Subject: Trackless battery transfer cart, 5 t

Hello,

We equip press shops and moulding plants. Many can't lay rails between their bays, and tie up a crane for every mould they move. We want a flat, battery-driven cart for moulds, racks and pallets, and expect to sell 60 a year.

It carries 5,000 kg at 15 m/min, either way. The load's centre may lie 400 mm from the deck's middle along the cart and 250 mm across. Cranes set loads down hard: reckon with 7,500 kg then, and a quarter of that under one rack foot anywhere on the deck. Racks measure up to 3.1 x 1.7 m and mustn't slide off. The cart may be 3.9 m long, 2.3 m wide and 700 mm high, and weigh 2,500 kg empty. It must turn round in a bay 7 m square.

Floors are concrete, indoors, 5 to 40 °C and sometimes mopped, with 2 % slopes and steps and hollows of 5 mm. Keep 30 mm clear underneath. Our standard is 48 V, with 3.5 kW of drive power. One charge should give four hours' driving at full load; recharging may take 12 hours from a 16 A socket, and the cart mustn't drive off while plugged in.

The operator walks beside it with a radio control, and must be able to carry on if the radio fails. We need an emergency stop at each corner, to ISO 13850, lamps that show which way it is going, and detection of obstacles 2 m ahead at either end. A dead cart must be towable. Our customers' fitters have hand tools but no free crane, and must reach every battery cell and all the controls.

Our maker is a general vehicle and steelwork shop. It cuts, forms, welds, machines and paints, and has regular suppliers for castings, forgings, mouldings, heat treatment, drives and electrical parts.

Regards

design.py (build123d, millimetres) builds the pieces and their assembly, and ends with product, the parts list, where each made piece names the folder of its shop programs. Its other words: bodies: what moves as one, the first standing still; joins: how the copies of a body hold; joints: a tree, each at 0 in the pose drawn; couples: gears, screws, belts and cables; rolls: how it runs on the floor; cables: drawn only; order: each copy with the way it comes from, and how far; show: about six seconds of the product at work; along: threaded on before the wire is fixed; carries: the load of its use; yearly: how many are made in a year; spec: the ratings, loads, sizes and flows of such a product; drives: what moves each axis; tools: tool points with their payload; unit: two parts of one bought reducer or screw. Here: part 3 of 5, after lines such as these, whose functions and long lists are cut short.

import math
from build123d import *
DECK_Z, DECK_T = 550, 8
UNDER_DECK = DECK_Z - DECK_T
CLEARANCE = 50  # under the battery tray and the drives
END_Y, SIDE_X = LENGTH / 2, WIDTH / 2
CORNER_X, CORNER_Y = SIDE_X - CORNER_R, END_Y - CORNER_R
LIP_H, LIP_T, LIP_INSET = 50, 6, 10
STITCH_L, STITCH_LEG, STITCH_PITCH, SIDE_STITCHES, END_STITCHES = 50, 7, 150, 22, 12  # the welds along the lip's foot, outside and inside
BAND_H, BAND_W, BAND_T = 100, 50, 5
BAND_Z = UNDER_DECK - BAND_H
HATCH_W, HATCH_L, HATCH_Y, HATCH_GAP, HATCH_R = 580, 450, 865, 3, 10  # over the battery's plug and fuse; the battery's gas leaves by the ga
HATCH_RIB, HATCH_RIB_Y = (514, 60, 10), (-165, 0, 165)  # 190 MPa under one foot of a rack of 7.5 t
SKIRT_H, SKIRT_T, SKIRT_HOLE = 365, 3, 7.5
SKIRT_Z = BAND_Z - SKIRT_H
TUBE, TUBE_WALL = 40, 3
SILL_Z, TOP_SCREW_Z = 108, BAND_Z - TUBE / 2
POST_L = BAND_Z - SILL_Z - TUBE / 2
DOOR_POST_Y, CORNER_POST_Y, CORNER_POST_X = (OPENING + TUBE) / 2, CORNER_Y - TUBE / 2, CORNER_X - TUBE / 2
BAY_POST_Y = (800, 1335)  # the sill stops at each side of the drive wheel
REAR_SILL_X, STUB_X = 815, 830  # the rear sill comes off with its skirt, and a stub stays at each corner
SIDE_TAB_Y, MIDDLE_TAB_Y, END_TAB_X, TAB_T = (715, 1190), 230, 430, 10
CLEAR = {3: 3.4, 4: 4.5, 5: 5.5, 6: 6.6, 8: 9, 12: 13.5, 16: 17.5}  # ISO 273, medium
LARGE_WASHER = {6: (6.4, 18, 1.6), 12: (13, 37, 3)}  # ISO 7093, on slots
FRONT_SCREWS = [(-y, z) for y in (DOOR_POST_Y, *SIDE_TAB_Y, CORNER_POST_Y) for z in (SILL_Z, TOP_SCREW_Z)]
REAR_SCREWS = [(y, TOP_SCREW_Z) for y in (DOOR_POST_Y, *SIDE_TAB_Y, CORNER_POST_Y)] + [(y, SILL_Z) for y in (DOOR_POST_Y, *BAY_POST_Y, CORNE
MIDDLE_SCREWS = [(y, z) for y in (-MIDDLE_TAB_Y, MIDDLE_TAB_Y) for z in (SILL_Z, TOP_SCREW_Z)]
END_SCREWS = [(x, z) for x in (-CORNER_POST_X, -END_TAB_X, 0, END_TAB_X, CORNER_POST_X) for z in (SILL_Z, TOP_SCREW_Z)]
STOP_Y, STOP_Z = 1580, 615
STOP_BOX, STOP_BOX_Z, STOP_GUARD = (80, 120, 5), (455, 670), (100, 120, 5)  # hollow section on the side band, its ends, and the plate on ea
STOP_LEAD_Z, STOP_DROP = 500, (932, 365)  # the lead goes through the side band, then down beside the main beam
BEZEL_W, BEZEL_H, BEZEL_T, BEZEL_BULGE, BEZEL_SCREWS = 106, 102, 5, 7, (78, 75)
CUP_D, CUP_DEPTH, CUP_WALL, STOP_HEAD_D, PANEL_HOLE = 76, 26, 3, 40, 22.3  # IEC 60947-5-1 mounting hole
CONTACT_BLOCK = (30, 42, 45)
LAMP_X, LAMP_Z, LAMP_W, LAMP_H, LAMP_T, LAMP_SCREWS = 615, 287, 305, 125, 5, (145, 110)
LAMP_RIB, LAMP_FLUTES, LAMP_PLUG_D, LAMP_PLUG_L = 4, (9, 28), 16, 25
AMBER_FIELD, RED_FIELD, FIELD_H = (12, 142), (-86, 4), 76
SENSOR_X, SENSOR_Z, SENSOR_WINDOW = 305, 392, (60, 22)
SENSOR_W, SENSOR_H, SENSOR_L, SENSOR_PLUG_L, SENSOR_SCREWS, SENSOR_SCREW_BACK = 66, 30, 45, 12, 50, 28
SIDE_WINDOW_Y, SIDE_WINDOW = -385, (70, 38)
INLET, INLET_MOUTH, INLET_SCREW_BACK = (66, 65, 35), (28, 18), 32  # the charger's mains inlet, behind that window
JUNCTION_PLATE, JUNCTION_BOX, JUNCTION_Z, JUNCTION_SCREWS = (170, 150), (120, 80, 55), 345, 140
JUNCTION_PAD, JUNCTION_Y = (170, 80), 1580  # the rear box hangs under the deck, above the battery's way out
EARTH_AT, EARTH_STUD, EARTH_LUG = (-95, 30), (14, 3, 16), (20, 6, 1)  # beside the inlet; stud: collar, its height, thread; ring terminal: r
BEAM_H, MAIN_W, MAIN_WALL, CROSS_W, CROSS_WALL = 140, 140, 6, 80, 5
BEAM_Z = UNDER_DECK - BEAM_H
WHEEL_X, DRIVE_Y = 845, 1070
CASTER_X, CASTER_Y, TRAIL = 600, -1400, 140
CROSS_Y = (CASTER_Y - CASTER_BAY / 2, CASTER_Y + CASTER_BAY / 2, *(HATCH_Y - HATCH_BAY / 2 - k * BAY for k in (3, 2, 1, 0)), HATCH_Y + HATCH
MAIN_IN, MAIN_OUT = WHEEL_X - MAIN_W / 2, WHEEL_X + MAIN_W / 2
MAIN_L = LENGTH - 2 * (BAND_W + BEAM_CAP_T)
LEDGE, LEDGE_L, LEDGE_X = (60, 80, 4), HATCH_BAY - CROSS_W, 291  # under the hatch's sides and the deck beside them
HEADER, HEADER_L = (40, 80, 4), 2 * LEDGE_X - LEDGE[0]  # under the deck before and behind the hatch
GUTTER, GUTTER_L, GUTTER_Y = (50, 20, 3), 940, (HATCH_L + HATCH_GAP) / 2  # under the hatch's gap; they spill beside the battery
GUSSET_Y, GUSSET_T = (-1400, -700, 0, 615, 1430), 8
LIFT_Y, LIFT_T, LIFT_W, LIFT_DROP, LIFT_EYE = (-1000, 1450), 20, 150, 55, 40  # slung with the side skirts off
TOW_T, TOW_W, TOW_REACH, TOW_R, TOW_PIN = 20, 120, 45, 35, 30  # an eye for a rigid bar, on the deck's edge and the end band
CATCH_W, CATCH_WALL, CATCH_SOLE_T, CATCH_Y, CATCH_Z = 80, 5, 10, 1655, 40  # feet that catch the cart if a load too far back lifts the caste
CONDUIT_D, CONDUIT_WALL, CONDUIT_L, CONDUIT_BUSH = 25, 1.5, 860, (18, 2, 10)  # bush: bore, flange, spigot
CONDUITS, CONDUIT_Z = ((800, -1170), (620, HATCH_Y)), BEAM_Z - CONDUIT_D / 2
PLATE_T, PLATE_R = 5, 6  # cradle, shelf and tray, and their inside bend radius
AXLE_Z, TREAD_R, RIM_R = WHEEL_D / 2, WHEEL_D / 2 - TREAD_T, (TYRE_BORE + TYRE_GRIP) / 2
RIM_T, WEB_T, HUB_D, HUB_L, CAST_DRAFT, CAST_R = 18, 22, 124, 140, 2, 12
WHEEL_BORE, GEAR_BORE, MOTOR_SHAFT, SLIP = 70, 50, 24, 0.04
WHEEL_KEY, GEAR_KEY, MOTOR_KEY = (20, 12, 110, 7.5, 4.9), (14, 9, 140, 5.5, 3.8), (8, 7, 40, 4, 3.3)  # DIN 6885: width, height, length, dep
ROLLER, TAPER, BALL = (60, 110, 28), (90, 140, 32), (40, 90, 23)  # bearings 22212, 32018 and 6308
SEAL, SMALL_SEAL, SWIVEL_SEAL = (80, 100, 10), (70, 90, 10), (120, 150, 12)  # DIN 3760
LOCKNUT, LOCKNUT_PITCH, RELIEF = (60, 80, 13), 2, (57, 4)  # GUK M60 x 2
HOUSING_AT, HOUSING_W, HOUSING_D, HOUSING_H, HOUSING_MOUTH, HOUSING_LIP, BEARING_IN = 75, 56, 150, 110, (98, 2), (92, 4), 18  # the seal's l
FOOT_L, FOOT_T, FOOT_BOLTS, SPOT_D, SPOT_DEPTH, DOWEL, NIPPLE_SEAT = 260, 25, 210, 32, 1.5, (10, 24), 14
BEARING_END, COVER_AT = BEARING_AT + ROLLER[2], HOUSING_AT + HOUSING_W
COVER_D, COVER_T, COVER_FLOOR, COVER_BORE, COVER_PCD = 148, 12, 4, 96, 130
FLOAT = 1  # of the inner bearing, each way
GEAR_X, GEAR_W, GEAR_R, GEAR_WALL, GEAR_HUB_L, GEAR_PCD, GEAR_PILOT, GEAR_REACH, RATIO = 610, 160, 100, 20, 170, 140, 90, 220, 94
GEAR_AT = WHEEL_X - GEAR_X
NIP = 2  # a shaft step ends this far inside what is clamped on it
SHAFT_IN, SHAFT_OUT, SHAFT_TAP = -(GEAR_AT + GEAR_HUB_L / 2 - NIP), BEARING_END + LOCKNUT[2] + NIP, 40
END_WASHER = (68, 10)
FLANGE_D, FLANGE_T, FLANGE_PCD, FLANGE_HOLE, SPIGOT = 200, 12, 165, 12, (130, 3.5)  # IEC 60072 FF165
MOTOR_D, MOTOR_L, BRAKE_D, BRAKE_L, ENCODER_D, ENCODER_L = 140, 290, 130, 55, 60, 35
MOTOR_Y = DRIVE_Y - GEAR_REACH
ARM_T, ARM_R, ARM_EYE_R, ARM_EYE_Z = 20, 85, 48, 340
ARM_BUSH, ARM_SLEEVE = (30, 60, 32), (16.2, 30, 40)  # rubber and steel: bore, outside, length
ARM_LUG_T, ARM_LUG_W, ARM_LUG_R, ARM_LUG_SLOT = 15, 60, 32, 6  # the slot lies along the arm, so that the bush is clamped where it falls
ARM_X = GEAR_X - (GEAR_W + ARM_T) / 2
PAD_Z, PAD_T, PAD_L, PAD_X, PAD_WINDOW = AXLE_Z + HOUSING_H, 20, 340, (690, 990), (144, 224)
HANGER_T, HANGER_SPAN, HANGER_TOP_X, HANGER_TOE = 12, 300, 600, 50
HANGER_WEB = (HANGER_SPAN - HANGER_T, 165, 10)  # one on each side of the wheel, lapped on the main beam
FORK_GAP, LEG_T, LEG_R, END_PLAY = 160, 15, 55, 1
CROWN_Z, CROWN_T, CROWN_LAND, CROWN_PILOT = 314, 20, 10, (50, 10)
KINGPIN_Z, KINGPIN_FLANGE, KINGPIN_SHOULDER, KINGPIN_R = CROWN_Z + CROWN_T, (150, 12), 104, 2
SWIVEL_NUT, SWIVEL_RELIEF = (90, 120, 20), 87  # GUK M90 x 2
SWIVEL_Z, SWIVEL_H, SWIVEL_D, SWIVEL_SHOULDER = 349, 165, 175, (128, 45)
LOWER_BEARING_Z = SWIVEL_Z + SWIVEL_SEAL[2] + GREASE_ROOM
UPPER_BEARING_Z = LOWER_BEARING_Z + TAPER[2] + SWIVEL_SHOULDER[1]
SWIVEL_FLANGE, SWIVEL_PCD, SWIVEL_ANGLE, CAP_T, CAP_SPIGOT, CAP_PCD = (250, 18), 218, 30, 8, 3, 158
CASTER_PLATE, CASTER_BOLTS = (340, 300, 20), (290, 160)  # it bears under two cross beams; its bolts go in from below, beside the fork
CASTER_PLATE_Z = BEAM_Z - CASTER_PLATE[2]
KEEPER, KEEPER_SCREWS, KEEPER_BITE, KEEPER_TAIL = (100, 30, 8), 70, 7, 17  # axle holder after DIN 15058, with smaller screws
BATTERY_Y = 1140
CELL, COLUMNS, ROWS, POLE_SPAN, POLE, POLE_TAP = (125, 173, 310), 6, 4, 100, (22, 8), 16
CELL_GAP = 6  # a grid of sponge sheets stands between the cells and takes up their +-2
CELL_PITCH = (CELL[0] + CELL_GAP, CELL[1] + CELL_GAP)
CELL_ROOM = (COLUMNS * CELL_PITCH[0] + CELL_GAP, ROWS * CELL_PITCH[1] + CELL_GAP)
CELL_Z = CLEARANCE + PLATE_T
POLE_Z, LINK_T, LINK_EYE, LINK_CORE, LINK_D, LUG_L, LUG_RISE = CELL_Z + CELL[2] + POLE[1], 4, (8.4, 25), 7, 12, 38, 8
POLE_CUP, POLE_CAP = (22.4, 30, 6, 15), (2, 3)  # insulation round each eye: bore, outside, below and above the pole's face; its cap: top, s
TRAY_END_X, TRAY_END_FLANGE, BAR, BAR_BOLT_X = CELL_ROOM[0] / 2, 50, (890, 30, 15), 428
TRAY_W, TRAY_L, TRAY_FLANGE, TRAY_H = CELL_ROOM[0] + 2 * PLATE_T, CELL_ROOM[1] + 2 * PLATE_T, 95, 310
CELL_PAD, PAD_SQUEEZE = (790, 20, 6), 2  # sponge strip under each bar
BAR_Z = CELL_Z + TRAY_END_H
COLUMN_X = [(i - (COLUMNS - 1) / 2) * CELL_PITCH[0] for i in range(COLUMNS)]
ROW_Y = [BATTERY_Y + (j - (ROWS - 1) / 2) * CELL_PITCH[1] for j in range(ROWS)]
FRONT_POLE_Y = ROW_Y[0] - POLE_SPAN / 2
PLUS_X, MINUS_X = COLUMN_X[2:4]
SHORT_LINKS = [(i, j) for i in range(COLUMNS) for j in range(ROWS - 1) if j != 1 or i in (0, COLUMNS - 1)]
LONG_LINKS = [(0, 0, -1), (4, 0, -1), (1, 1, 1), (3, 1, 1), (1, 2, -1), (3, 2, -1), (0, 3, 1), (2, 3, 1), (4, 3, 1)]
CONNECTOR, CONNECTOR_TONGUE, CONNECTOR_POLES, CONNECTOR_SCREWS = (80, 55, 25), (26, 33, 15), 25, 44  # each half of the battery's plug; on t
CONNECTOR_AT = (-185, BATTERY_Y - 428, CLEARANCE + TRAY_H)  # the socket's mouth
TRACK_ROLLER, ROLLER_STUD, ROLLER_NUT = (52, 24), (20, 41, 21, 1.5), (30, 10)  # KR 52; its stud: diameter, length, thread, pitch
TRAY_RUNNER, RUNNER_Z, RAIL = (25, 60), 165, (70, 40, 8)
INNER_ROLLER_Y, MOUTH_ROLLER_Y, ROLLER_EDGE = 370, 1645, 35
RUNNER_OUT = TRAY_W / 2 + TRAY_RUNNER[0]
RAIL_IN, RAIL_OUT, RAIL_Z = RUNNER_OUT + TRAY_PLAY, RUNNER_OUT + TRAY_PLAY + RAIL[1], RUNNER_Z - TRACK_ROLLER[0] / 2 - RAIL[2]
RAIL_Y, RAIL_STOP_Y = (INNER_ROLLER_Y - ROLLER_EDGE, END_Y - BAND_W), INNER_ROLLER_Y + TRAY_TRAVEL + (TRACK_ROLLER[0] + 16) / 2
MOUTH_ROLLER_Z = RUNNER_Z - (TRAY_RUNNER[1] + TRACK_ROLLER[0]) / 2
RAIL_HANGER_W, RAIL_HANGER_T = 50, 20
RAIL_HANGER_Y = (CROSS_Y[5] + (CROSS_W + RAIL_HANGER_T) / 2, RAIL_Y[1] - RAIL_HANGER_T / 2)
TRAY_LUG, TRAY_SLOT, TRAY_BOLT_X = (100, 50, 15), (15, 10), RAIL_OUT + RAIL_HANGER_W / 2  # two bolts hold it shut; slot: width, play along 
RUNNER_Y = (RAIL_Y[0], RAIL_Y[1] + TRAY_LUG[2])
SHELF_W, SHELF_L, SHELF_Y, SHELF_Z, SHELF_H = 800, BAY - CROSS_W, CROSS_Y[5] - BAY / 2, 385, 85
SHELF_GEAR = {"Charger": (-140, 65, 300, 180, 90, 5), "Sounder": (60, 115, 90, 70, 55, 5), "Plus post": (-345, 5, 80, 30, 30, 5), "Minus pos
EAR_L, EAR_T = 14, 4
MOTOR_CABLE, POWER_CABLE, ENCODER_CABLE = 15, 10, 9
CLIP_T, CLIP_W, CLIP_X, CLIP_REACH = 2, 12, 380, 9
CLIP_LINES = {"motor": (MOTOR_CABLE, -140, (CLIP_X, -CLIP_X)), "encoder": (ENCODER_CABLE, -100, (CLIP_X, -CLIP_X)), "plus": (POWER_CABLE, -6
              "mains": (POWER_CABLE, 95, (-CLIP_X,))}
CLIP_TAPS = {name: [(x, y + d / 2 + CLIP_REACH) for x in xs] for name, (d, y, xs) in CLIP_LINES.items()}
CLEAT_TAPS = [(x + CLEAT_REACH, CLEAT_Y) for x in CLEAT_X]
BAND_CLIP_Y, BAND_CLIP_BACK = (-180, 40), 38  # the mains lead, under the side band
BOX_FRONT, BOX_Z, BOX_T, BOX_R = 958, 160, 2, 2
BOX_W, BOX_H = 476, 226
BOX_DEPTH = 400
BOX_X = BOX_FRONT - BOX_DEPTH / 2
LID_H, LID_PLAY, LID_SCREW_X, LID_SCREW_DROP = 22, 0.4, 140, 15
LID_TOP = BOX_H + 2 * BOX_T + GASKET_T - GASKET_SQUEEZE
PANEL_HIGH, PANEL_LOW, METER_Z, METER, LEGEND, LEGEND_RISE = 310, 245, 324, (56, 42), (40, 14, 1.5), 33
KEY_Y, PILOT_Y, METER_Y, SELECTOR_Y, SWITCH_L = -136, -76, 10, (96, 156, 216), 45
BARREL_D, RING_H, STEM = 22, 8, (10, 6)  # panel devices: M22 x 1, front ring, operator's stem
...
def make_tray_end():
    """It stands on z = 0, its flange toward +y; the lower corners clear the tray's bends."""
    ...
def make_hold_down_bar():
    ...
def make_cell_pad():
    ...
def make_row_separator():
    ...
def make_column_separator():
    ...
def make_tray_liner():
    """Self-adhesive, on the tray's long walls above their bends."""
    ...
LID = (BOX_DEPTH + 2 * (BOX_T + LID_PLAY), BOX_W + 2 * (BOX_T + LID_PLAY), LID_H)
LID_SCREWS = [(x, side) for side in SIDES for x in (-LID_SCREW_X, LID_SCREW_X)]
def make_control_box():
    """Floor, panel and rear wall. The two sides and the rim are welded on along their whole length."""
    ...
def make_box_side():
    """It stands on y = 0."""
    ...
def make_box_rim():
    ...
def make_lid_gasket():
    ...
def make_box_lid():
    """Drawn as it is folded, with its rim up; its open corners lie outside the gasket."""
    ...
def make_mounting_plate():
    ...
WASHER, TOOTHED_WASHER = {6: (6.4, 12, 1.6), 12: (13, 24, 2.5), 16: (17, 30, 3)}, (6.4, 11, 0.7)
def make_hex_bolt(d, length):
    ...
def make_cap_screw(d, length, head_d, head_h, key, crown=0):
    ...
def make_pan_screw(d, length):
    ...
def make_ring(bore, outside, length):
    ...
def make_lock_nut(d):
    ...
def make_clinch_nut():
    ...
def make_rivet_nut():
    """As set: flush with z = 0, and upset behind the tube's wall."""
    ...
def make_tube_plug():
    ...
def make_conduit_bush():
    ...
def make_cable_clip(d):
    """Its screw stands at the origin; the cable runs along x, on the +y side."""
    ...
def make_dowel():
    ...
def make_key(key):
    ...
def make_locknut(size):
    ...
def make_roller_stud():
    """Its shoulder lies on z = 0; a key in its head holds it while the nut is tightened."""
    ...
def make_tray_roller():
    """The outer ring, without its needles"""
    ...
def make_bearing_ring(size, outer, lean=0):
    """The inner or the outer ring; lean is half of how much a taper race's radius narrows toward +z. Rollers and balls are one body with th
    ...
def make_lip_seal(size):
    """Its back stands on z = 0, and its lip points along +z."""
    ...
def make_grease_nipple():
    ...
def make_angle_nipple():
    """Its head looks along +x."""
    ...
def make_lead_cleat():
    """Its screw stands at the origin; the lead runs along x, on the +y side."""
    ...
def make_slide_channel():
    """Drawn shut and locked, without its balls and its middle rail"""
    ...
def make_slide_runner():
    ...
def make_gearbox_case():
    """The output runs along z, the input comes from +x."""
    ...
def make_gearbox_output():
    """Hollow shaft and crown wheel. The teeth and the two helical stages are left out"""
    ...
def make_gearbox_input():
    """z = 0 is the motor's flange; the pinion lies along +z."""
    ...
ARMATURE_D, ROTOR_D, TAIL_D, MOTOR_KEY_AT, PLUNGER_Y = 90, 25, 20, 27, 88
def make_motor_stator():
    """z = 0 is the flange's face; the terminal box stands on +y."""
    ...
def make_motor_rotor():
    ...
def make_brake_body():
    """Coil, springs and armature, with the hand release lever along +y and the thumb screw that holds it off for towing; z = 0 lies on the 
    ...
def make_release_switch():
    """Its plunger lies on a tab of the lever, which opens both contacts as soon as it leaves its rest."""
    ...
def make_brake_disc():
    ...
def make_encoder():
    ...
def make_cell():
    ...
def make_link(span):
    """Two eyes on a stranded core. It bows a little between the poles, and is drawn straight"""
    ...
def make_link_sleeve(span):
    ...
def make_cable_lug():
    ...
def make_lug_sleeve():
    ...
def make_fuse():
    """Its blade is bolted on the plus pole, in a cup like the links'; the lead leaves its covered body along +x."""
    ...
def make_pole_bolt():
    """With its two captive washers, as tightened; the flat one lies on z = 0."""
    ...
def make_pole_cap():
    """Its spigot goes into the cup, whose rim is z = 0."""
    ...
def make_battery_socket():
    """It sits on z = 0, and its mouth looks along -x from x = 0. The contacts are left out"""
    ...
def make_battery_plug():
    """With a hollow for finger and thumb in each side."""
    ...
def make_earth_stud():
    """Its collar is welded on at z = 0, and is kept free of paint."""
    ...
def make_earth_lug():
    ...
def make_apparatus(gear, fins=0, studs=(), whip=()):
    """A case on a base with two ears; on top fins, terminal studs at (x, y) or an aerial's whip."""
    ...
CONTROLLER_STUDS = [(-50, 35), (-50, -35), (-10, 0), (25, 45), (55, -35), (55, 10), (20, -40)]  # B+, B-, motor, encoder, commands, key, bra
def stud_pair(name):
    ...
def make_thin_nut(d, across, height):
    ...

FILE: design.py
def make_mains_inlet():
    """It sits on z = 0; its mouth, drawn without the pins and the flap, looks along -y from y = 0"""
    width, depth, height = INLET
    with BuildPart() as inlet:
        Box(width, depth, height, align=(Align.CENTER, Align.MIN, Align.MIN))
        with Locations(at((0, 0, height / 2), Y)):
            Cylinder(INLET_MOUTH[0] / 2, INLET_MOUTH[1], align=UP, mode=Mode.SUBTRACT)
        with Locations(*INLET_SCREWS):
            Hole(CLEAR[4] / 2)
    return inlet.part


def make_pendant_socket():
    """With its dust cap on."""
    return turned(section(steps(-SWITCH_L, (BARREL_D, 0), (36, 3), (26, 10), (31, 24), (8, 27))))


def make_charge_meter():
    with BuildPart() as meter:
        add(plate(*METER, 6, 3))
        with Locations((0, 0, 6)):
            Box(METER[0] - 12, METER[1] - 14, 0.8, align=DOWN, mode=Mode.SUBTRACT)
        Cylinder(BARREL_D / 2, SWITCH_L, align=DOWN)
    return meter.part


def make_junction_box():
    with BuildPart() as box:
        add(plate(JUNCTION_SCREWS + EAR_L, 30, EAR_T, 4, grid_of(JUNCTION_SCREWS, 0, 2, 1), CLEAR[5]))
        add(plate(*JUNCTION_BOX, 6))
        with Locations(*[at((s * JUNCTION_BOX[0] / 2, port, PORT_OUT), X * s) for s in SIDES for port in PORTS]):
            Cylinder(8, PORT_L, align=UP)
    return box.part


PORTS, PORT_OUT, PORT_L = (-27, -9, 9, 27), 40, 4  # keyed sockets in each side of a junction box


def make_stop_bezel():
    w, h = BEZEL_W / 2, BEZEL_H / 2
    corners = [(sx * (w - BEZEL_BULGE), sy * (h - BEZEL_BULGE)) for sx, sy in ((1, -1), (1, 1), (-1, 1), (-1, -1))]
    with BuildPart() as bezel:
        with BuildSketch() as outline:
            with BuildLine():
                for a, middle, b in zip(corners, ((w, 0), (0, h), (-w, 0), (0, -h)), corners[1:] + corners[:1]):
                    ThreePointArc(a, middle, b)
            make_face()
            fillet(outline.vertices(), 9)
        extrude(amount=BEZEL_T)
        fillet(bezel.edges().group_by(Axis.Z)[-1], 2)
        Cylinder(CUP_D / 2, CUP_DEPTH + CUP_WALL, align=DOWN)
        add(turned([(0, -CUP_DEPTH), (CUP_D / 2 - CUP_WALL - 3, -CUP_DEPTH), (CUP_D / 2 - CUP_WALL, 1), (CUP_D / 2 + 2, BEZEL_T), (0, BEZEL_T)]), mode=Mode.SUBTRACT)
        Hole(PANEL_HOLE / 2)
        with GridLocations(*BEZEL_SCREWS, 2, 2):
            Hole(CLEAR[5] / 2)
    return bezel.part


def make_stop_switch():
    """Contact block, neck and yellow ring; z = 0 is the floor of the bezel's cup."""
    with BuildPart() as switch:
        with Locations((0, 0, -CUP_WALL)):
            Box(*CONTACT_BLOCK, align=DOWN)
        add(turned(section(steps(-CUP_WALL, (22, 0), (60, 1.5), (29, 12)), lead=0.5)))
    return switch.part


def make_stop_head():
    with BuildPart() as head:
        add(turned([(0, 0), (11, 0), (11, 6), (STOP_HEAD_D / 2, 8), (STOP_HEAD_D / 2, 22), (0, 22)]))
        fillet(head.edges().filter_by(GeomType.CIRCLE).sort_by(Axis.Z)[-1], 4)
    return head.part


def make_lamp():
    """Clear base with its ribbed light bars and the comb of the white light; +x is outboard."""
    with BuildPart() as lamp:
        add(plate(LAMP_W, LAMP_H, LAMP_T, 5, grid_of(*LAMP_SCREWS, 3, 2), CLEAR[4]))
        chamfer(lamp.faces().sort_by(Axis.Z)[-1].outer_wire().edges(), 1.5)
        with BuildSketch(Plane.XY.offset(LAMP_T)):
            with GridLocations(0, FIELD_H + 14, 1, 2):
                SlotOverall(LAMP_W - 34, 8)
            with Locations((-116, 0)), GridLocations(0, 16, 1, 5):
                SlotOverall(46, 7)
            with Locations((-96, 0)):
                SlotOverall(FIELD_H - 8, 7, rotation=90)
        extrude(amount=LAMP_RIB)
        with Locations((0, 0, LAMP_T + LAMP_RIB)), GridLocations(LAMP_FLUTES[0], FIELD_H + 14, LAMP_FLUTES[1], 2):
            Box(LAMP_FLUTES[0] / 3, 5, 1, align=DOWN, mode=Mode.SUBTRACT)
        Cylinder(LAMP_PLUG_D / 2, LAMP_PLUG_L, align=DOWN)
    return lamp.part


def make_indicator_lens():
    """Five chevrons that point outboard."""
    start, end = AMBER_FIELD
    reach, width, half = 26, 11, FIELD_H / 2 - 2
    with BuildPart() as lens:
        with Locations(((start + end) / 2, 0)):
            Box(end - start, FIELD_H, 1, align=UP)
        with BuildSketch():
            with Locations(((start + end - reach - width) / 2, 0)), GridLocations(22, 0, 5, 1):
                Polygon((0, -half), (width, -half), (reach + width, 0), (width, half), (0, half), (reach, 0), align=None)
        extrude(amount=LAMP_RIB + 1)
    return lens.part


def make_tail_lens():
    start, end = RED_FIELD
    with BuildPart() as lens:
        with Locations(((start + end) / 2, 0)):
            Box(end - start, FIELD_H, 1, align=UP)
        with BuildSketch():
            with Locations(((start + end) / 2, 0)), GridLocations(0, 18, 1, 4):
                SlotOverall(end - start - 6, 9)
        extrude(amount=LAMP_RIB)
    return lens.part


def make_sensor():
    """It sits on z = 0 and looks along -y from y = 0."""
    with BuildPart() as sensor:
        Box(SENSOR_W, SENSOR_L, SENSOR_H, align=(Align.CENTER, Align.MIN, Align.MIN))
        with Locations(at((0, 0, SENSOR_H / 2), Y)), GridLocations(26, 0, 2, 1):
            Cylinder(8, 1.5, align=UP, mode=Mode.SUBTRACT)
        with Locations(at((0, SENSOR_L, SENSOR_H / 2), Y)):
            Cylinder(6, SENSOR_PLUG_L, align=UP)
        with Locations(*BRACKET_SEAT_TAPS):
            Hole(CLEAR[4] / 2)
    return sensor.part


# ================================================================ Places
def on_side(side, y, z, out=0):
    """On a long side, looking out; out counts from the frame's face."""
    return at((side * (SIDE_X + out), y, z), X * side, Y * side)


def on_end(end, x, z, out=0):
    return at((x, end * (END_Y + out), z), Y * end, X * -end)


def on_shaft(side, along, way=1):
    """On a drive shaft, outboard of the wheel's middle; z points outboard (or inboard, way -1) and y up."""
    return at((side * (WHEEL_X + along), DRIVE_Y, AXLE_Z), X * side * way, Y * side * way)


def on_motor(side, along=0):
    return at((side * GEAR_X, MOTOR_Y + along, AXLE_Z), Y, -X)


def on_swivel(side, z, way=1):
    return at((side * CASTER_X, CASTER_Y, z), Z * way)


def on_axle(side, along, way=1):
    return at((side * (CASTER_X + along), CASTER_Y + TRAIL, AXLE_Z), X * side * way, Y * side * way)


def on_panel(y, z, out=0):
    return at((BOX_FRONT + out, y, z), X, Y)


def spread(places, points, z=0):
    return [place * Pos(*point[:2], z) for place in places for point in points]


ENDS = (-1, 1)
IN_BOX, UNDER_SHELF, UNDER_CRADLE = Pos(BOX_X, 0, MOUNT_Z), at((0, SHELF_Y, SHELF_Z), -Z), at((BOX_X + AERIAL[0], AERIAL[1], CRADLE_Z), -Z)
HOUSINGS = [on_shaft(s, way * HOUSING_AT, way) for s in SIDES for way in (1, -1)]
DRIVE_BEARINGS = [housing * Pos(0, 0, BEARING_IN + FLOAT * (k % 2)) for k, housing in enumerate(HOUSINGS)]
DRIVE_PADS = [at((s * WHEEL_X, DRIVE_Y, PAD_Z), Z, X * s) for s in SIDES]
ARM_EYES = [at((s * ARM_X, CROSS_Y[6], ARM_EYE_Z), X * s) for s in SIDES]
ARM_SEATS = [eye * at((0, 0, z), way) for eye in ARM_EYES for z, way in ((-ARM_SLEEVE[2] / 2, -Z), (ARM_SLEEVE[2] / 2 + ARM_LUG_T, Z))]  # under the bolt, under the nut
FOOT_SEATS = [housing * at((s * FOOT_BOLTS / 2, HOUSING_H - FOOT_T, HOUSING_W / 2), -Y) for housing in HOUSINGS for s in SIDES]
SWIVEL_SEATS = spread([on_swivel(s, BEAM_Z) for s in SIDES], circle_of(SWIVEL_PCD, SWIVEL_ANGLE))

CASTER_SEATS = spread([on_swivel(s, CASTER_PLATE_Z, -1) for s in SIDES], grid_of(*CASTER_BOLTS))
GEAR_SEATS = spread([on_shaft(s, -GEAR_AT - GEAR_W / 2, -1) for s in SIDES], GEAR_BOLTS, ARM_T)
TRAY_SEATS = [at((s * TRAY_BOLT_X, RUNNER_Y[1], RUNNER_Z), Y) for s in SIDES]
SLIDE_SEATS = [at((BOX_X + x, y, CRADLE_Z), -Z) for x, y in SLIDE_SCREWS]
ROLLERS = [at((s * RUNNER_OUT, INNER_ROLLER_Y, RUNNER_Z), X * s) for s in SIDES] + [at((s * RAIL_IN, MOUTH_ROLLER_Y, MOUTH_ROLLER_Z), X * -s) for s in SIDES]
KEEPERS = [on_axle(s, FORK_OUT) for s in SIDES]
STOPS = [on_side(s, end * STOP_Y, STOP_Z, STOP_BOX[0]) for s in SIDES for end in ENDS]
LAMPS = [at((s * LAMP_X, end * (END_Y + SKIRT_T), LAMP_Z), Y * end, X * s) for end in ENDS for s in SIDES]
SENSORS = [at((s * SENSOR_X, end * END_Y, SENSOR_SEAT_Z), Z, X * -end) for end in ENDS for s in SIDES]
UNDER_BAND = at((-SIDE_X, SIDE_WINDOW_Y, BAND_Z), -Z, Y)
JUNCTIONS = [at((0, TAB_T - END_Y, JUNCTION_Z), Y, -X), at((0, JUNCTION_Y, UNDER_DECK - TAB_T), -Z)]
LIP_FACES = ((LIP_INSET, 1), (LIP_INSET + LIP_T, -1))
STITCHES = ([at((s * (SIDE_X - inset), y, DECK_Z), Z, Y * -s * way) for inset, way in LIP_FACES for s in SIDES for _, y in grid_of(0, STITCH_PITCH, 1, SIDE_STITCHES)]
            + [at((x, end * (END_Y - inset), DECK_Z), Z, X * end * way) for inset, way in LIP_FACES for end in ENDS for x, _ in grid_of(STITCH_PITCH, 0, END_STITCHES, 1)])
SIDE_POSTS = (-CORNER_POST_Y, -DOOR_POST_Y, DOOR_POST_Y, *BAY_POST_Y, CORNER_POST_Y)
# The string runs back in even columns and forward in odd ones.
CELLS = [at((x, y, CELL_Z), Z, X * (-1) ** i) for i, x in enumerate(COLUMN_X) for y in ROW_Y]
POLES = [(x, y + s * POLE_SPAN / 2) for x in COLUMN_X for y in ROW_Y for s in ENDS]
SHORT_SPAN, LONG_SPAN = CELL_PITCH[1] - POLE_SPAN, CELL_PITCH[0]
SHORT_PLACES = [at((COLUMN_X[i], ROW_Y[j] + CELL_PITCH[1] / 2, POLE_Z), Z, Y) for i, j in SHORT_LINKS]
LONG_PLACES = [Pos(COLUMN_X[i] + LONG_SPAN / 2, ROW_Y[j] + end * POLE_SPAN / 2, POLE_Z) for i, j, end in LONG_LINKS]
PLUS_POLE, MINUS_POLE = (at((x, FRONT_POLE_Y, POLE_Z), Z, -Y) for x in (PLUS_X, MINUS_X))
CLEATS = [UNDER_SHELF * at(tap, Z, Y) for tap in CLEAT_TAPS]
SEPARATOR_Z = CELL_Z + CELL[2] / 2
SKIRT_SCREWS = ([on_side(1, y, z, SKIRT_T) for y, z in FRONT_SCREWS + REAR_SCREWS] + [on_side(-1, y, z, SKIRT_T) for y, z in FRONT_SCREWS + REAR_SCREWS + MIDDLE_SCREWS]
                + [on_end(end, x, z, SKIRT_T) for end in ENDS for x, z in END_SCREWS])
# Skirt screws that meet a tube run in a rivet nut: (tube, place)
RIVET_NUTS = [
    *[(f"Post-{6 * k + i + 1}", on_side(s, y, TOP_SCREW_Z)) for k, s in enumerate(SIDES) for i, y in enumerate(SIDE_POSTS) if y not in BAY_POST_Y],
    *[(f"Post-{13 + 2 * k + i}", on_end(end, s * CORNER_POST_X, TOP_SCREW_Z)) for k, end in enumerate(ENDS) for i, s in enumerate(SIDES)],
    *[("Control sill-1", on_side(1, y, SILL_Z)) for y in sill_taps(LONG_SILL, FRONT_SCREWS + REAR_SCREWS)],
    *[("Plain sill-1", on_side(-1, y, SILL_Z)) for y in sill_taps(LONG_SILL, FRONT_SCREWS + MIDDLE_SCREWS + REAR_SCREWS)],
    *[(f"Short sill-{k + 1}", on_side(s, y, SILL_Z)) for k, s in enumerate(SIDES) for y in sill_taps(SHORT_SILL, REAR_SCREWS)],
    *[("End sill-1", on_end(-1, x, SILL_Z)) for x in sill_taps(END_SILL, END_SCREWS)],
    *[(f"Sill stub-{k + 1}", on_end(1, s * CORNER_POST_X, SILL_Z)) for k, s in enumerate(SIDES)],
    *[("Rear sill-1", on_end(1, x, SILL_Z)) for x in sill_taps(REAR_SILL, END_SCREWS)]]
BAR_BOLTS = [(s * BAR_BOLT_X, y) for y in ROW_Y for s in SIDES]
CLIPS = {d: [UNDER_SHELF * at(tap, Z, -X) for name, taps in CLIP_TAPS.items() if CLIP_LINES[name][0] == d for tap in taps] for d in (MOTOR_CABLE, ENCODER_CABLE, POWER_CABLE)}
BAND_CLIPS = [at((BAND_CLIP_BACK - SIDE_X, y, BAND_Z), -Z, Y) for y in BAND_CLIP_Y]
EARTH = UNDER_BAND * Pos(*EARTH_AT)
ON_EARTH = [EARTH * Pos(0, 0, EARTH_STUD[1] + sum((EARTH_LUG[2], WASHER[6][2], TOOTHED_WASHER[2])[:k])) for k in range(4)]  # lug, washer, toothed washer, nut
GLAND_SEATS = {size: [at((BOX_FRONT - BOX_DEPTH, y, z), -X) for y, z in places] for size, places in GLAND_PLACES.items()}


def behind(places, t):
    """Places turned to look the other way, on the back of a wall."""
    return [place * at((0, 0, -t), -Z) for place in places]


def placed(piece, places):
    return [place * piece for place in places]


def gear_place(name):
    return IN_BOX * Pos(*BOX_GEAR[name][:2]) if name in BOX_GEAR else UNDER_SHELF * Pos(*SHELF_GEAR[name][:2])


if __name__ == "__main__":
    assembly = Compound(children=[
        Location((0, 0, UNDER_DECK)) * make_deck_plate(),  # Deck plate-1
        Location((0, HATCH_Y, UNDER_DECK)) * make_hatch(),  # Hatch-1
        *placed(make_hatch_rib(), [at((0, HATCH_Y + y - HATCH_RIB[2] / 2, UNDER_DECK - HATCH_RIB[1] / 2), Y) for y in HATCH_RIB_Y]),  # Hatch rib
        *placed(make_lip_half(), [at((0, 0, DECK_Z), Z, X * s) for s in SIDES]),  # Lip half
        *placed(make_stitch_weld(), STITCHES),  # Stitch weld
        *placed(make_side_band(), [at((s * SIDE_X, 0, BAND_Z + BAND_H / 2), Y * -s, Z) for s in SIDES]),  # Side band
        *placed(make_end_band(), [at((0, end * END_Y, BAND_Z + BAND_H / 2), X * end, Z) for end in ENDS]),  # End band
        *placed(make_corner_post(), [Location((sx * CORNER_X, sy * CORNER_Y, SKIRT_Z), 90 * k) for k, (sx, sy) in enumerate(((1, 1), (-1, 1), (-1, -1), (1, -1)))]),  # Corner post
        *placed(make_main_beam(), [at((s * WHEEL_X, 0, BEAM_Z + BEAM_H / 2), Y) for s in SIDES]),  # Main beam
        *placed(make_beam_cap(), [at((s * WHEEL_X, end * MAIN_L / 2, BEAM_Z + BEAM_H / 2), Y * end) for end in ENDS for s in SIDES]),  # Beam cap
        *placed(make_cross_beam(), [at((0, y, BEAM_Z + BEAM_H / 2), X) for y in CROSS_Y[:-1]]),  # Cross beam
        at((0, CROSS_Y[-1], BEAM_Z + BEAM_H / 2), X) * make_vented_beam(),  # Vented beam-1
        *placed(make_hatch_ledge(), [at((s * LEDGE_X, HATCH_Y, UNDER_DECK - LEDGE[1] / 2), -Y) for s in SIDES]),  # Hatch ledge
        *placed(make_hatch_header(), [at((0, HATCH_Y + end * (HATCH_L / 2 + HATCH_GAP + HEADER[0] / 2), UNDER_DECK - HEADER[1] / 2), X) for end in ENDS]),  # Hatch header
        *placed(make_gutter(), [at((0, HATCH_Y + end * GUTTER_Y, UNDER_DECK - LEDGE[1] - GUTTER[1]), X) for end in ENDS]),  # Gutter
        *placed(make_gusset(), [at((s * (MAIN_OUT + SIDE_X - BAND_T) / 2, y - GUSSET_T / 2, BAND_Z + BAND_H / 2), Y) for s in SIDES for y in GUSSET_Y]),  # Gusset
        *placed(make_post(), [at((s * (SIDE_X - TUBE / 2), y, BAND_Z - POST_L), Z, X * s) for s in SIDES for y in SIDE_POSTS]
                + [at((s * CORNER_POST_X, end * (END_Y - TUBE / 2), BAND_Z - POST_L), Z, Y * end) for end in ENDS for s in SIDES]),  # Post
        at((SIDE_X - TUBE / 2, 0, SILL_Z), Y, X) * make_control_sill(),  # Control sill-1
        at((TUBE / 2 - SIDE_X, 0, SILL_Z), Y, -X) * make_plain_sill(),  # Plain sill-1
        *placed(make_short_sill(), [at((s * (SIDE_X - TUBE / 2), 0, SILL_Z), Y, X * s) for s in SIDES]),  # Short sill
        at((0, TUBE / 2 - END_Y, SILL_Z), X, -Y) * make_end_sill(),  # End sill-1
        at((0, END_Y - TUBE / 2, SILL_Z), X, Y) * make_rear_sill(),  # Rear sill-1
        *placed(make_sill_stub(), [at((0, END_Y - TUBE / 2, SILL_Z), X * s, Y) for s in SIDES]),  # Sill stub
        *placed(make_sill_cap(), [at((s * (SIDE_X - TUBE / 2), end * SILL_Y, SILL_Z), Y * end) for s in SIDES for end in ENDS]
                + [at((s * SILL_X, end * (END_Y - TUBE / 2), SILL_Z), X * s) for end in ENDS for s in SIDES]),  # Sill cap
        *placed(make_skirt_tab(), [on_side(s, end * y, TOP_SCREW_Z, -TAB_T) for s in SIDES for end in ENDS for y in SIDE_TAB_Y] + [on_side(-1, end * MIDDLE_TAB_Y, TOP_SCREW_Z, -TAB_T) for end in ENDS]
                + [on_end(end, s * END_TAB_X, TOP_SCREW_Z, -TAB_T) for end in ENDS for s in SIDES] + [on_end(1, 0, TOP_SCREW_Z, -TAB_T)]),  # Skirt tab
        on_end(-1, 0, TOP_SCREW_Z, -TAB_T) * make_junction_plate(),  # Junction plate-1
        Location((0, JUNCTION_Y, UNDER_DECK - TAB_T)) * make_junction_pad(),  # Junction pad-1
        *placed(make_stop_box(), [at((s * (SIDE_X + STOP_BOX[0] / 2), end * STOP_Y, 0), Z, X * s) for s in SIDES for end in ENDS]),  # Stop box
        *placed(make_stop_guard(), [at((s * (SIDE_X + STOP_GUARD[0] / 2), end * STOP_Y, z)) for s in SIDES for end in ENDS for z in (STOP_BOX_Z[0] - STOP_GUARD[2], STOP_BOX_Z[1])]),  # Stop guard
        *placed(make_tow_eye(), [at((0, end * (END_Y + TOW_REACH), DECK_Z - TOW_T), Z, X * -end) for end in ENDS]),  # Tow eye
        *placed(make_catch_foot(), [Pos(s * WHEEL_X, CATCH_Y, 0) for s in SIDES]),  # Catch foot
        *placed(make_catch_sole(), [Pos(s * WHEEL_X, CATCH_Y, CATCH_Z) for s in SIDES]),  # Catch sole
        *placed(make_lifting_lug(), [at((s * WHEEL_X - LIFT_T / 2, y, BEAM_Z - LIFT_DROP), X) for s in SIDES for y in LIFT_Y]),  # Lifting lug
        *placed(make_conduit(), [at((x, y, CONDUIT_Z), Y) for x, y in CONDUITS]),  # Conduit
        *placed(make_drive_hanger(), [at((s * MAIN_IN, DRIVE_Y + end * HANGER_SPAN / 2 + s * HANGER_T / 2, BEAM_Z), Y * -s, X * s) for s in SIDES for end in ENDS]),  # Drive hanger
        *placed(make_hanger_web(), [at((s * (WHEEL_X + way * (MAIN_W + HANGER_WEB[2]) / 2) - HANGER_WEB[2] / 2, DRIVE_Y, PAD_Z + PAD_T + HANGER_WEB[1] / 2), X) for s in SIDES for way in (1, -1)]),  # Hanger web
        *placed(make_drive_pad(), DRIVE_PADS),  # Drive pad
        *placed(make_torque_lug(), [at((s * (ARM_X + (ARM_SLEEVE[2] + ARM_LUG_T) / 2) - ARM_LUG_T / 2, CROSS_Y[6], ARM_EYE_Z), X) for s in SIDES]),  # Torque lug
        *placed(make_caster_pad(), [on_swivel(s, BEAM_Z) for s in SIDES]),  # Caster pad
        *placed(make_rail_hanger(), [at((s * RAIL_OUT, y + s * RAIL_HANGER_T / 2, RAIL_Z), Y * -s, X * s) for s in SIDES for y in RAIL_HANGER_Y]),  # Rail hanger
        *placed(make_tray_rail(), [at((s * RAIL_OUT, 0, RAIL_Z + RAIL[0] / 2), Y, Z * -s) for s in SIDES]),  # Tray rail
        *placed(make_roller_lug(), [at((s * (RAIL_IN + TRAY_RUNNER[0] / 2), MOUTH_ROLLER_Y, ROLLER_LUG_Z), -Y) for s in SIDES]),  # Roller lug
        Location((BOX_X, 0, CRADLE_Z)) * make_box_cradle(),  # Box cradle-1
        Location((0, SHELF_Y, SHELF_Z)) * make_charger_shelf(),  # Charger shelf-1
        *placed(make_rivet_nut(), [place for _, place in RIVET_NUTS]),  # Rivet nut
        *placed(make_tube_plug(), [at((s * (SIDE_X - TUBE / 2), y, SILL_Z), way) for y, way in ((LONG_SILL[1], Y), (SHORT_SILL[0], -Y)) for s in SIDES]
                + [at((s * x, END_Y - TUBE / 2, SILL_Z), X * s * way) for x, way in ((STUB_X, -1), (REAR_SILL_X, 1)) for s in SIDES]),  # Tube plug
        *placed(make_conduit_bush(), [at((x, y + end * CONDUIT_L / 2, CONDUIT_Z), Y * end) for end in ENDS for x, y in CONDUITS]
                + [at((s * (SIDE_X - BAND_T), end * STOP_Y, STOP_LEAD_Z), X * -s) for s in SIDES for end in ENDS]),  # Conduit bush

        *placed(make_drive_shaft(), [on_shaft(s, 0) for s in SIDES]),  # Drive shaft
        *placed(make_drive_wheel(), [on_shaft(s, 0) for s in SIDES]),  # Drive wheel
        *placed(make_drive_tyre(), [on_shaft(s, 0) for s in SIDES]),  # Drive tyre
        *placed(make_tyre_band(), [on_shaft(s, 0) for s in SIDES]),  # Drive tyre band
        *placed(make_key(WHEEL_KEY), [at((s * WHEEL_X, DRIVE_Y, AXLE_Z + WHEEL_BORE / 2 - WHEEL_KEY[3])) for s in SIDES]),  # Wheel key
        *placed(make_key(GEAR_KEY), [at((s * GEAR_X, DRIVE_Y, AXLE_Z + GEAR_BORE / 2 - GEAR_KEY[3])) for s in SIDES]),  # Gearbox key
        *placed(make_wheel_spacer(), [on_shaft(s, 0) for s in SIDES]),  # Wheel spacer
        *placed(make_bearing_housing(), HOUSINGS),  # Bearing housing
        *placed(make_dowel(), [pad * Pos(x, y, -DOWEL[1] / 2) for pad in DRIVE_PADS for x, y in PAD_DOWELS[::-1]]),  # Housing dowel
        *placed(make_lip_seal(SEAL), spread(HOUSINGS, [(0, 0)], HOUSING_LIP[1])),  # Lip seal
        *placed(make_bearing_ring(ROLLER, False), DRIVE_BEARINGS),  # Drive bearing inner ring
        *placed(make_bearing_ring(ROLLER, True), DRIVE_BEARINGS),  # Drive bearing outer ring
        *placed(make_locknut(LOCKNUT), [on_shaft(s, BEARING_END) for s in SIDES]),  # Locknut
        *placed(make_blind_cover(), [on_shaft(s, COVER_AT) for s in SIDES]),  # Blind cover
        *placed(make_seal_cover(), [on_shaft(s, -COVER_AT, -1) for s in SIDES]),  # Seal cover
        *placed(make_lip_seal(SMALL_SEAL), [on_shaft(s, SEAL_LIP - COVER_AT - COVER_T) for s in SIDES]),  # Cover seal
        *placed(make_seal_sleeve(), [on_shaft(s, -BEARING_END - FLOAT, -1) for s in SIDES]),  # Seal sleeve
        *placed(make_hex_bolt(8, 25), spread(HOUSINGS, circle_of(COVER_PCD), HOUSING_W + COVER_T)),  # Cover bolt
        *placed(make_gearbox_case(), [at((s * GEAR_X, DRIVE_Y, AXLE_Z), X, -Y) for s in SIDES]),  # Gearbox case
        *placed(make_gearbox_output(), [on_shaft(s, -GEAR_AT) for s in SIDES]),  # Gearbox output
        *placed(make_gearbox_input(), [on_motor(s) for s in SIDES]),  # Gearbox input
        *placed(make_end_washer(), [on_shaft(s, SHAFT_IN - NIP, -1) for s in SIDES]),  # End washer
        *placed(make_hex_bolt(16, 40), [on_shaft(s, SHAFT_IN - NIP - END_WASHER[1], -1) for s in SIDES]),  # Shaft bolt
        *placed(make_torque_arm(), [at((s * ARM_X - ARM_T / 2, DRIVE_Y, AXLE_Z), X) for s in SIDES]),  # Torque arm
        *placed(make_ring(*ARM_BUSH), spread(ARM_EYES, [(0, 0)], -ARM_BUSH[2] / 2)),  # Torque bush
        *placed(make_ring(*ARM_SLEEVE), spread(ARM_EYES, [(0, 0)], -ARM_SLEEVE[2] / 2)),  # Bush sleeve
        *placed(make_ring(*WASHER[12]), GEAR_SEATS),  # Washer M12
        *placed(make_hex_bolt(12, 40), spread(GEAR_SEATS, [(0, 0)], WASHER[12][2])),  # Gearbox bolt
        *placed(make_motor_stator(), [on_motor(s) for s in SIDES]),  # Motor stator
        *placed(make_motor_rotor(), [on_motor(s) for s in SIDES]),  # Motor rotor
        *placed(make_key(MOTOR_KEY), [at((s * GEAR_X, MOTOR_Y + MOTOR_KEY_AT, AXLE_Z + MOTOR_SHAFT / 2 - MOTOR_KEY[3]), Z, Y) for s in SIDES]),  # Motor key
        *placed(make_brake_body(), [on_motor(s, -MOTOR_L) for s in SIDES]),  # Brake body
        *placed(make_release_switch(), [on_motor(s, -MOTOR_L) for s in SIDES]),  # Release switch
        *placed(make_brake_disc(), [on_motor(s, -MOTOR_L) for s in SIDES]),  # Brake disc
        *placed(make_encoder(), [on_motor(s, -MOTOR_L - BRAKE_L) for s in SIDES]),  # Encoder
        *placed(make_cap_screw(10, 25, 16, 10, 8), spread([at((s * GEAR_X, MOTOR_Y - FLANGE_T, AXLE_Z), -Y) for s in SIDES], circle_of(FLANGE_PCD))),  # Motor screw
        *placed(make_ring(*WASHER[16]), FOOT_SEATS + ARM_SEATS + SWIVEL_SEATS + CASTER_SEATS),  # Washer M16
        *placed(make_hex_bolt(16, 45), spread(FOOT_SEATS, [(0, 0)], WASHER[16][2])),  # Housing bolt
        *placed(make_hex_bolt(16, 90), spread(ARM_SEATS[::2], [(0, 0)], WASHER[16][2])),  # Torque bolt
        *placed(make_lock_nut(16), spread(ARM_SEATS[1::2], [(0, 0)], WASHER[16][2])),  # Torque nut
        *placed(make_angle_nipple(), [housing * at((0, SPOT_DEPTH - HOUSING_D / 2, NIPPLE_AT), -Y, X * -housing.x_axis.direction.Y) for housing in HOUSINGS]),  # Angle nipple

        *placed(make_caster_plate(), [on_swivel(s, CASTER_PLATE_Z) for s in SIDES]),  # Caster plate
        *placed(make_hex_bolt(16, 40), spread(CASTER_SEATS, [(0, 0)], WASHER[16][2])),  # Caster bolt
        *placed(make_swivel_housing(), [on_swivel(s, SWIVEL_Z) for s in SIDES]),  # Swivel housing
        *placed(make_hex_bolt(16, 40), spread(SWIVEL_SEATS, [(0, 0)], WASHER[16][2])),  # Swivel bolt
        *placed(make_bearing_ring(TAPER, False, 2), [on_swivel(s, z, way) for s in SIDES for z, way in ((LOWER_BEARING_Z, 1), (UPPER_BEARING_Z + TAPER[2], -1))]),  # Swivel bearing cone
        *placed(make_bearing_ring(TAPER, True, 2), [on_swivel(s, z, way) for s in SIDES for z, way in ((LOWER_BEARING_Z, 1), (UPPER_BEARING_Z + TAPER[2], -1))]),  # Swivel bearing cup
        *placed(make_swivel_cap(), [on_swivel(s, SWIVEL_Z + SWIVEL_H) for s in SIDES]),  # Swivel cap
        *placed(make_hex_bolt(6, 16), spread([on_swivel(s, SWIVEL_Z + SWIVEL_H + CAP_T) for s in SIDES], circle_of(CAP_PCD))),  # Cap bolt
        *placed(make_grease_nipple(), [on_swivel(s, SWIVEL_Z) * at(SWIVEL_NIPPLE, -Y) for s in SIDES]),  # Grease nipple
        *placed(make_kingpin(), [on_swivel(s, KINGPIN_Z) for s in SIDES]),  # Kingpin
        *placed(make_lip_seal(SWIVEL_SEAL), [on_swivel(s, SWIVEL_Z) for s in SIDES]),  # Swivel seal
        *placed(make_locknut(SWIVEL_NUT), [on_swivel(s, KINGPIN_Z + KINGPIN_NUT) for s in SIDES]),  # Swivel nut
        *placed(make_fork_crown(), [on_swivel(s, CROWN_Z) for s in SIDES]),  # Fork crown
        *placed(make_fork_leg(), [at((s * (CASTER_X + way * (FORK_GAP + LEG_T) / 2) - LEG_T / 2, CASTER_Y + TRAIL, AXLE_Z), X) for s in SIDES for way in (1, -1)]),  # Fork leg

        *placed(make_caster_axle(), [on_axle(s, 0) for s in SIDES]),  # Caster axle
        *placed(make_axle_spacer(), [on_axle(s, way * HUB_L / 2, way) for s in SIDES for way in (1, -1)]),  # Axle spacer
        *placed(make_distance_tube(), [on_axle(s, 0) for s in SIDES]),  # Distance tube
        *placed(make_bearing_ring(BALL, False), [on_axle(s, way * BALL_AT, way) for s in SIDES for way in (1, -1)]),  # Wheel bearing inner ring
        *placed(make_bearing_ring(BALL, True), [on_axle(s, way * BALL_AT, way) for s in SIDES for way in (1, -1)]),  # Wheel bearing outer ring
        *placed(make_caster_wheel(), [on_axle(s, 0) for s in SIDES]),  # Caster wheel
        *placed(make_caster_tyre(), [on_axle(s, 0) for s in SIDES]),  # Caster tyre
        *placed(make_tyre_band(), [on_axle(s, 0) for s in SIDES]),  # Caster tyre band
        *placed(make_keeper_plate(), spread(KEEPERS, [(0, keeper_holes(BALL[0])[0][1])])),  # Keeper plate
        *placed(make_hex_bolt(8, 20), spread(KEEPERS, keeper_holes(BALL[0]), KEEPER[2])),  # Keeper bolt

        Location((0, BATTERY_Y, CLEARANCE)) * make_battery_tray(),  # Battery tray-1
        *placed(make_tray_end(), [at((s * TRAY_END_X, BATTERY_Y, CELL_Z), Z, Y * -s) for s in SIDES]),  # Tray end
        *placed(make_tray_runner(), [at((s * (TRAY_W + TRAY_RUNNER[0]) / 2, 0, RUNNER_Z), Y) for s in SIDES]),  # Tray runner
        *placed(make_tray_lug(), [at((s * RUNNER_OUT, RAIL_Y[1], RUNNER_Z), Y, X * s) for s in SIDES]),  # Tray lug
        *placed(make_tray_roller(), ROLLERS),  # Tray roller
        *placed(make_roller_stud(), ROLLERS),  # Roller stud
        *placed(make_thin_nut(ROLLER_STUD[0], *ROLLER_NUT), behind(ROLLERS, TRAY_RUNNER[0])),  # Roller nut
        *placed(make_hex_bolt(16, 35), [at((s * RAIL_OUT, RAIL_STOP_Y, RAIL_Z + RAIL[0] / 2), X * s) for s in SIDES]),  # Rail stop bolt
        *placed(make_cell(), CELLS),  # Cell
        *placed(make_row_separator(), [at((0, BATTERY_Y + y + CELL_GAP / 2, SEPARATOR_Z), -Y) for _, y in grid_of(0, CELL_PITCH[1], 1, ROWS - 1)]),  # Row separator
        *placed(make_tray_liner(), [at((0, BATTERY_Y + end * CELL_ROOM[1] / 2, SEPARATOR_Z + PLATE_R / 2), Y * -end) for end in ENDS]),  # Tray liner
        *placed(make_column_separator(), [at((x + CELL_GAP / 2, BATTERY_Y, SEPARATOR_Z), -X) for x, _ in grid_of(CELL_PITCH[0], 0, COLUMNS + 1, 1)]),  # Column separator
        *placed(make_hold_down_bar(), [Pos(0, y, BAR_Z) for y in ROW_Y]),  # Hold-down bar
        *placed(make_cell_pad(), [Pos(0, y, BAR_Z - CELL_PAD[2]) for y in ROW_Y]),  # Cell pad
        *placed(make_hex_bolt(8, 30), [Pos(x, y, BAR_Z + BAR[2]) for x, y in BAR_BOLTS]),  # Bar bolt
        *placed(make_lock_nut(8), [at((x, y, BAR_Z - PLATE_T), -Z) for x, y in BAR_BOLTS]),  # Bar nut
        *placed(make_link(SHORT_SPAN), SHORT_PLACES),  # Short link
        *placed(make_link_sleeve(SHORT_SPAN), SHORT_PLACES),  # Short link sleeve
        *placed(make_link(LONG_SPAN), LONG_PLACES),  # Long link
        *placed(make_link_sleeve(LONG_SPAN), LONG_PLACES),  # Long link sleeve
        PLUS_POLE * make_fuse(),  # Fuse-1
        MINUS_POLE * make_cable_lug(),  # Cable lug-1
        MINUS_POLE * make_lug_sleeve(),  # Lug sleeve-1
        *placed(make_pole_bolt(), [Pos(x, y, POLE_Z + LINK_T) for x, y in POLES]),  # Pole bolt
        *placed(make_pole_cap(), [Pos(x, y, POLE_Z + POLE_CUP[3]) for x, y in POLES]),  # Pole cap
        Location(CONNECTOR_AT) * make_battery_socket(),  # Battery socket-1
        Location(CONNECTOR_AT) * make_battery_plug(),  # Battery plug-1
        *placed(make_pan_screw(5, 30), spread([Location(CONNECTOR_AT)], SOCKET_SCREWS, CONNECTOR[2])),  # Socket screw
        *placed(make_ring(*LARGE_WASHER[12]), TRAY_SEATS),  # Tray washer
        *placed(make_hex_bolt(12, 35), spread(TRAY_SEATS, [(0, 0)], LARGE_WASHER[12][2])),  # Tray bolt
        *placed(make_lead_cleat(), CLEATS),  # Lead cleat
        gear_place("Charger") * make_apparatus(SHELF_GEAR["Charger"], fins=10),  # Charger-1
        gear_place("Plus post") * make_apparatus(SHELF_GEAR["Plus post"], studs=stud_pair("Plus post")),  # Plus post-1
        gear_place("Sounder") * make_apparatus(SHELF_GEAR["Sounder"], fins=4),  # Sounder-1
        gear_place("Minus post") * make_apparatus(SHELF_GEAR["Minus post"], studs=stud_pair("Minus post")),  # Minus post-1
        EARTH * make_earth_stud(),  # Earth stud-1
        ON_EARTH[0] * make_earth_lug(),  # Earth lug-1
        ON_EARTH[1] * make_ring(*WASHER[6]),  # Earth washer-1
        ON_EARTH[2] * make_ring(*TOOTHED_WASHER),  # Toothed washer-1
        ON_EARTH[3] * make_lock_nut(6),  # Earth nut-1
        *placed(make_cable_clip(MOTOR_CABLE), CLIPS[MOTOR_CABLE]),  # Motor cable clip
        *placed(make_cable_clip(ENCODER_CABLE), CLIPS[ENCODER_CABLE]),  # Encoder cable clip
        *placed(make_cable_clip(POWER_CABLE), CLIPS[POWER_CABLE] + BAND_CLIPS),  # Power cable clip
        UNDER_CRADLE * make_apparatus(AERIAL, whip=AERIAL_WHIP),  # Aerial-1
        *placed(make_pan_screw(5, 8), spread(sum(CLIPS.values(), []) + BAND_CLIPS, [(0, 0)], CLIP_T)),  # Clip screw
        *placed(make_junction_box(), JUNCTIONS),  # Junction box
        *placed(make_pan_screw(5, 10), spread([UNDER_SHELF], SHELF_TAPS, EAR_T) + spread(JUNCTIONS, JUNCTION_TAPS, EAR_T)
                + spread(CLEATS, [(0, 0)], EAR_T) + spread([UNDER_CRADLE], ear_holes((0, 0, AERIAL[2])), EAR_T)),  # Apparatus screw
        UNDER_BAND * make_mains_inlet(),  # Mains inlet-1
        *placed(make_pan_screw(4, 40), spread([UNDER_BAND], INLET_SCREWS, INLET[2])),  # Inlet screw

        Location((BOX_X, 0, BOX_Z)) * make_control_box(),  # Control box-1
        *placed(make_box_side(), [at((BOX_X, s * (BOX_W - BOX_T) / 2 + BOX_T / 2, BOX_Z), -Y) for s in SIDES]),  # Box side
        Location((BOX_X, 0, BOX_Z + BOX_H)) * make_box_rim(),  # Box rim-1
        at((BOX_X, 0, BOX_Z + LID_TOP - BOX_T), -Z) * make_lid_gasket(),  # Lid gasket-1
        at((BOX_X, 0, BOX_Z + LID_TOP), -Z) * make_box_lid(),  # Box lid-1
        *placed(make_cap_screw(4, 8, 7.6, 2.2, 2.5, 1.8), [at((BOX_X + x, side * LID[1] / 2, BOX_Z + LID_TOP - LID_SCREW_DROP), Y * side) for x, side in LID_SCREWS]),  # Lid screw
        *placed(make_clinch_nut(), [at((BOX_X + x, side * (BOX_W / 2 - BOX_T), BOX_Z + LID_TOP - LID_SCREW_DROP), Y * -side) for x, side in LID_SCREWS]),  # Lid nut
        Location((BOX_X, 0, BOX_Z + BOX_T)) * make_mounting_plate(),  # Mounting plate-1
        *placed(make_slide_channel(), [Pos(SLIDE_X, s * SLIDE_Y, BOX_Z - SLIDE[2]) for s in SIDES]),  # Slide channel
        *placed(make_slide_runner(), [Pos(SLIDE_X, s * SLIDE_Y, BOX_Z - RUNNER[1]) for s in SIDES]),  # Slide runner
        *placed(make_cap_screw(6, 20, 10, 6, 5), spread([IN_BOX], MOUNT_BOLTS)),  # Plate screw
        *placed(make_ring(*LARGE_WASHER[6]), SLIDE_SEATS),  # Slide washer
        *placed(make_hex_bolt(6, 12), spread(SLIDE_SEATS, [(0, 0)], LARGE_WASHER[6][2])),  # Slide bolt
        *placed(make_apparatus(BOX_GEAR["Right controller"], studs=CONTROLLER_STUDS), [gear_place("Right controller"), gear_place("Left controller")]),  # Motor controller
        gear_place("Contactor") * make_apparatus(BOX_GEAR["Contactor"], studs=stud_pair("Contactor")),  # Contactor-1
        gear_place("Negative bar") * make_apparatus(BOX_GEAR["Negative bar"], studs=stud_pair("Negative bar")),  # Negative bar-1
        gear_place("Converter") * make_apparatus(BOX_GEAR["Converter"], fins=4),  # Converter-1
        gear_place("Receiver") * make_apparatus(BOX_GEAR["Receiver"]),  # Receiver-1
        gear_place("Safety relay") * make_apparatus(BOX_GEAR["Safety relay"]),  # Safety relay-1
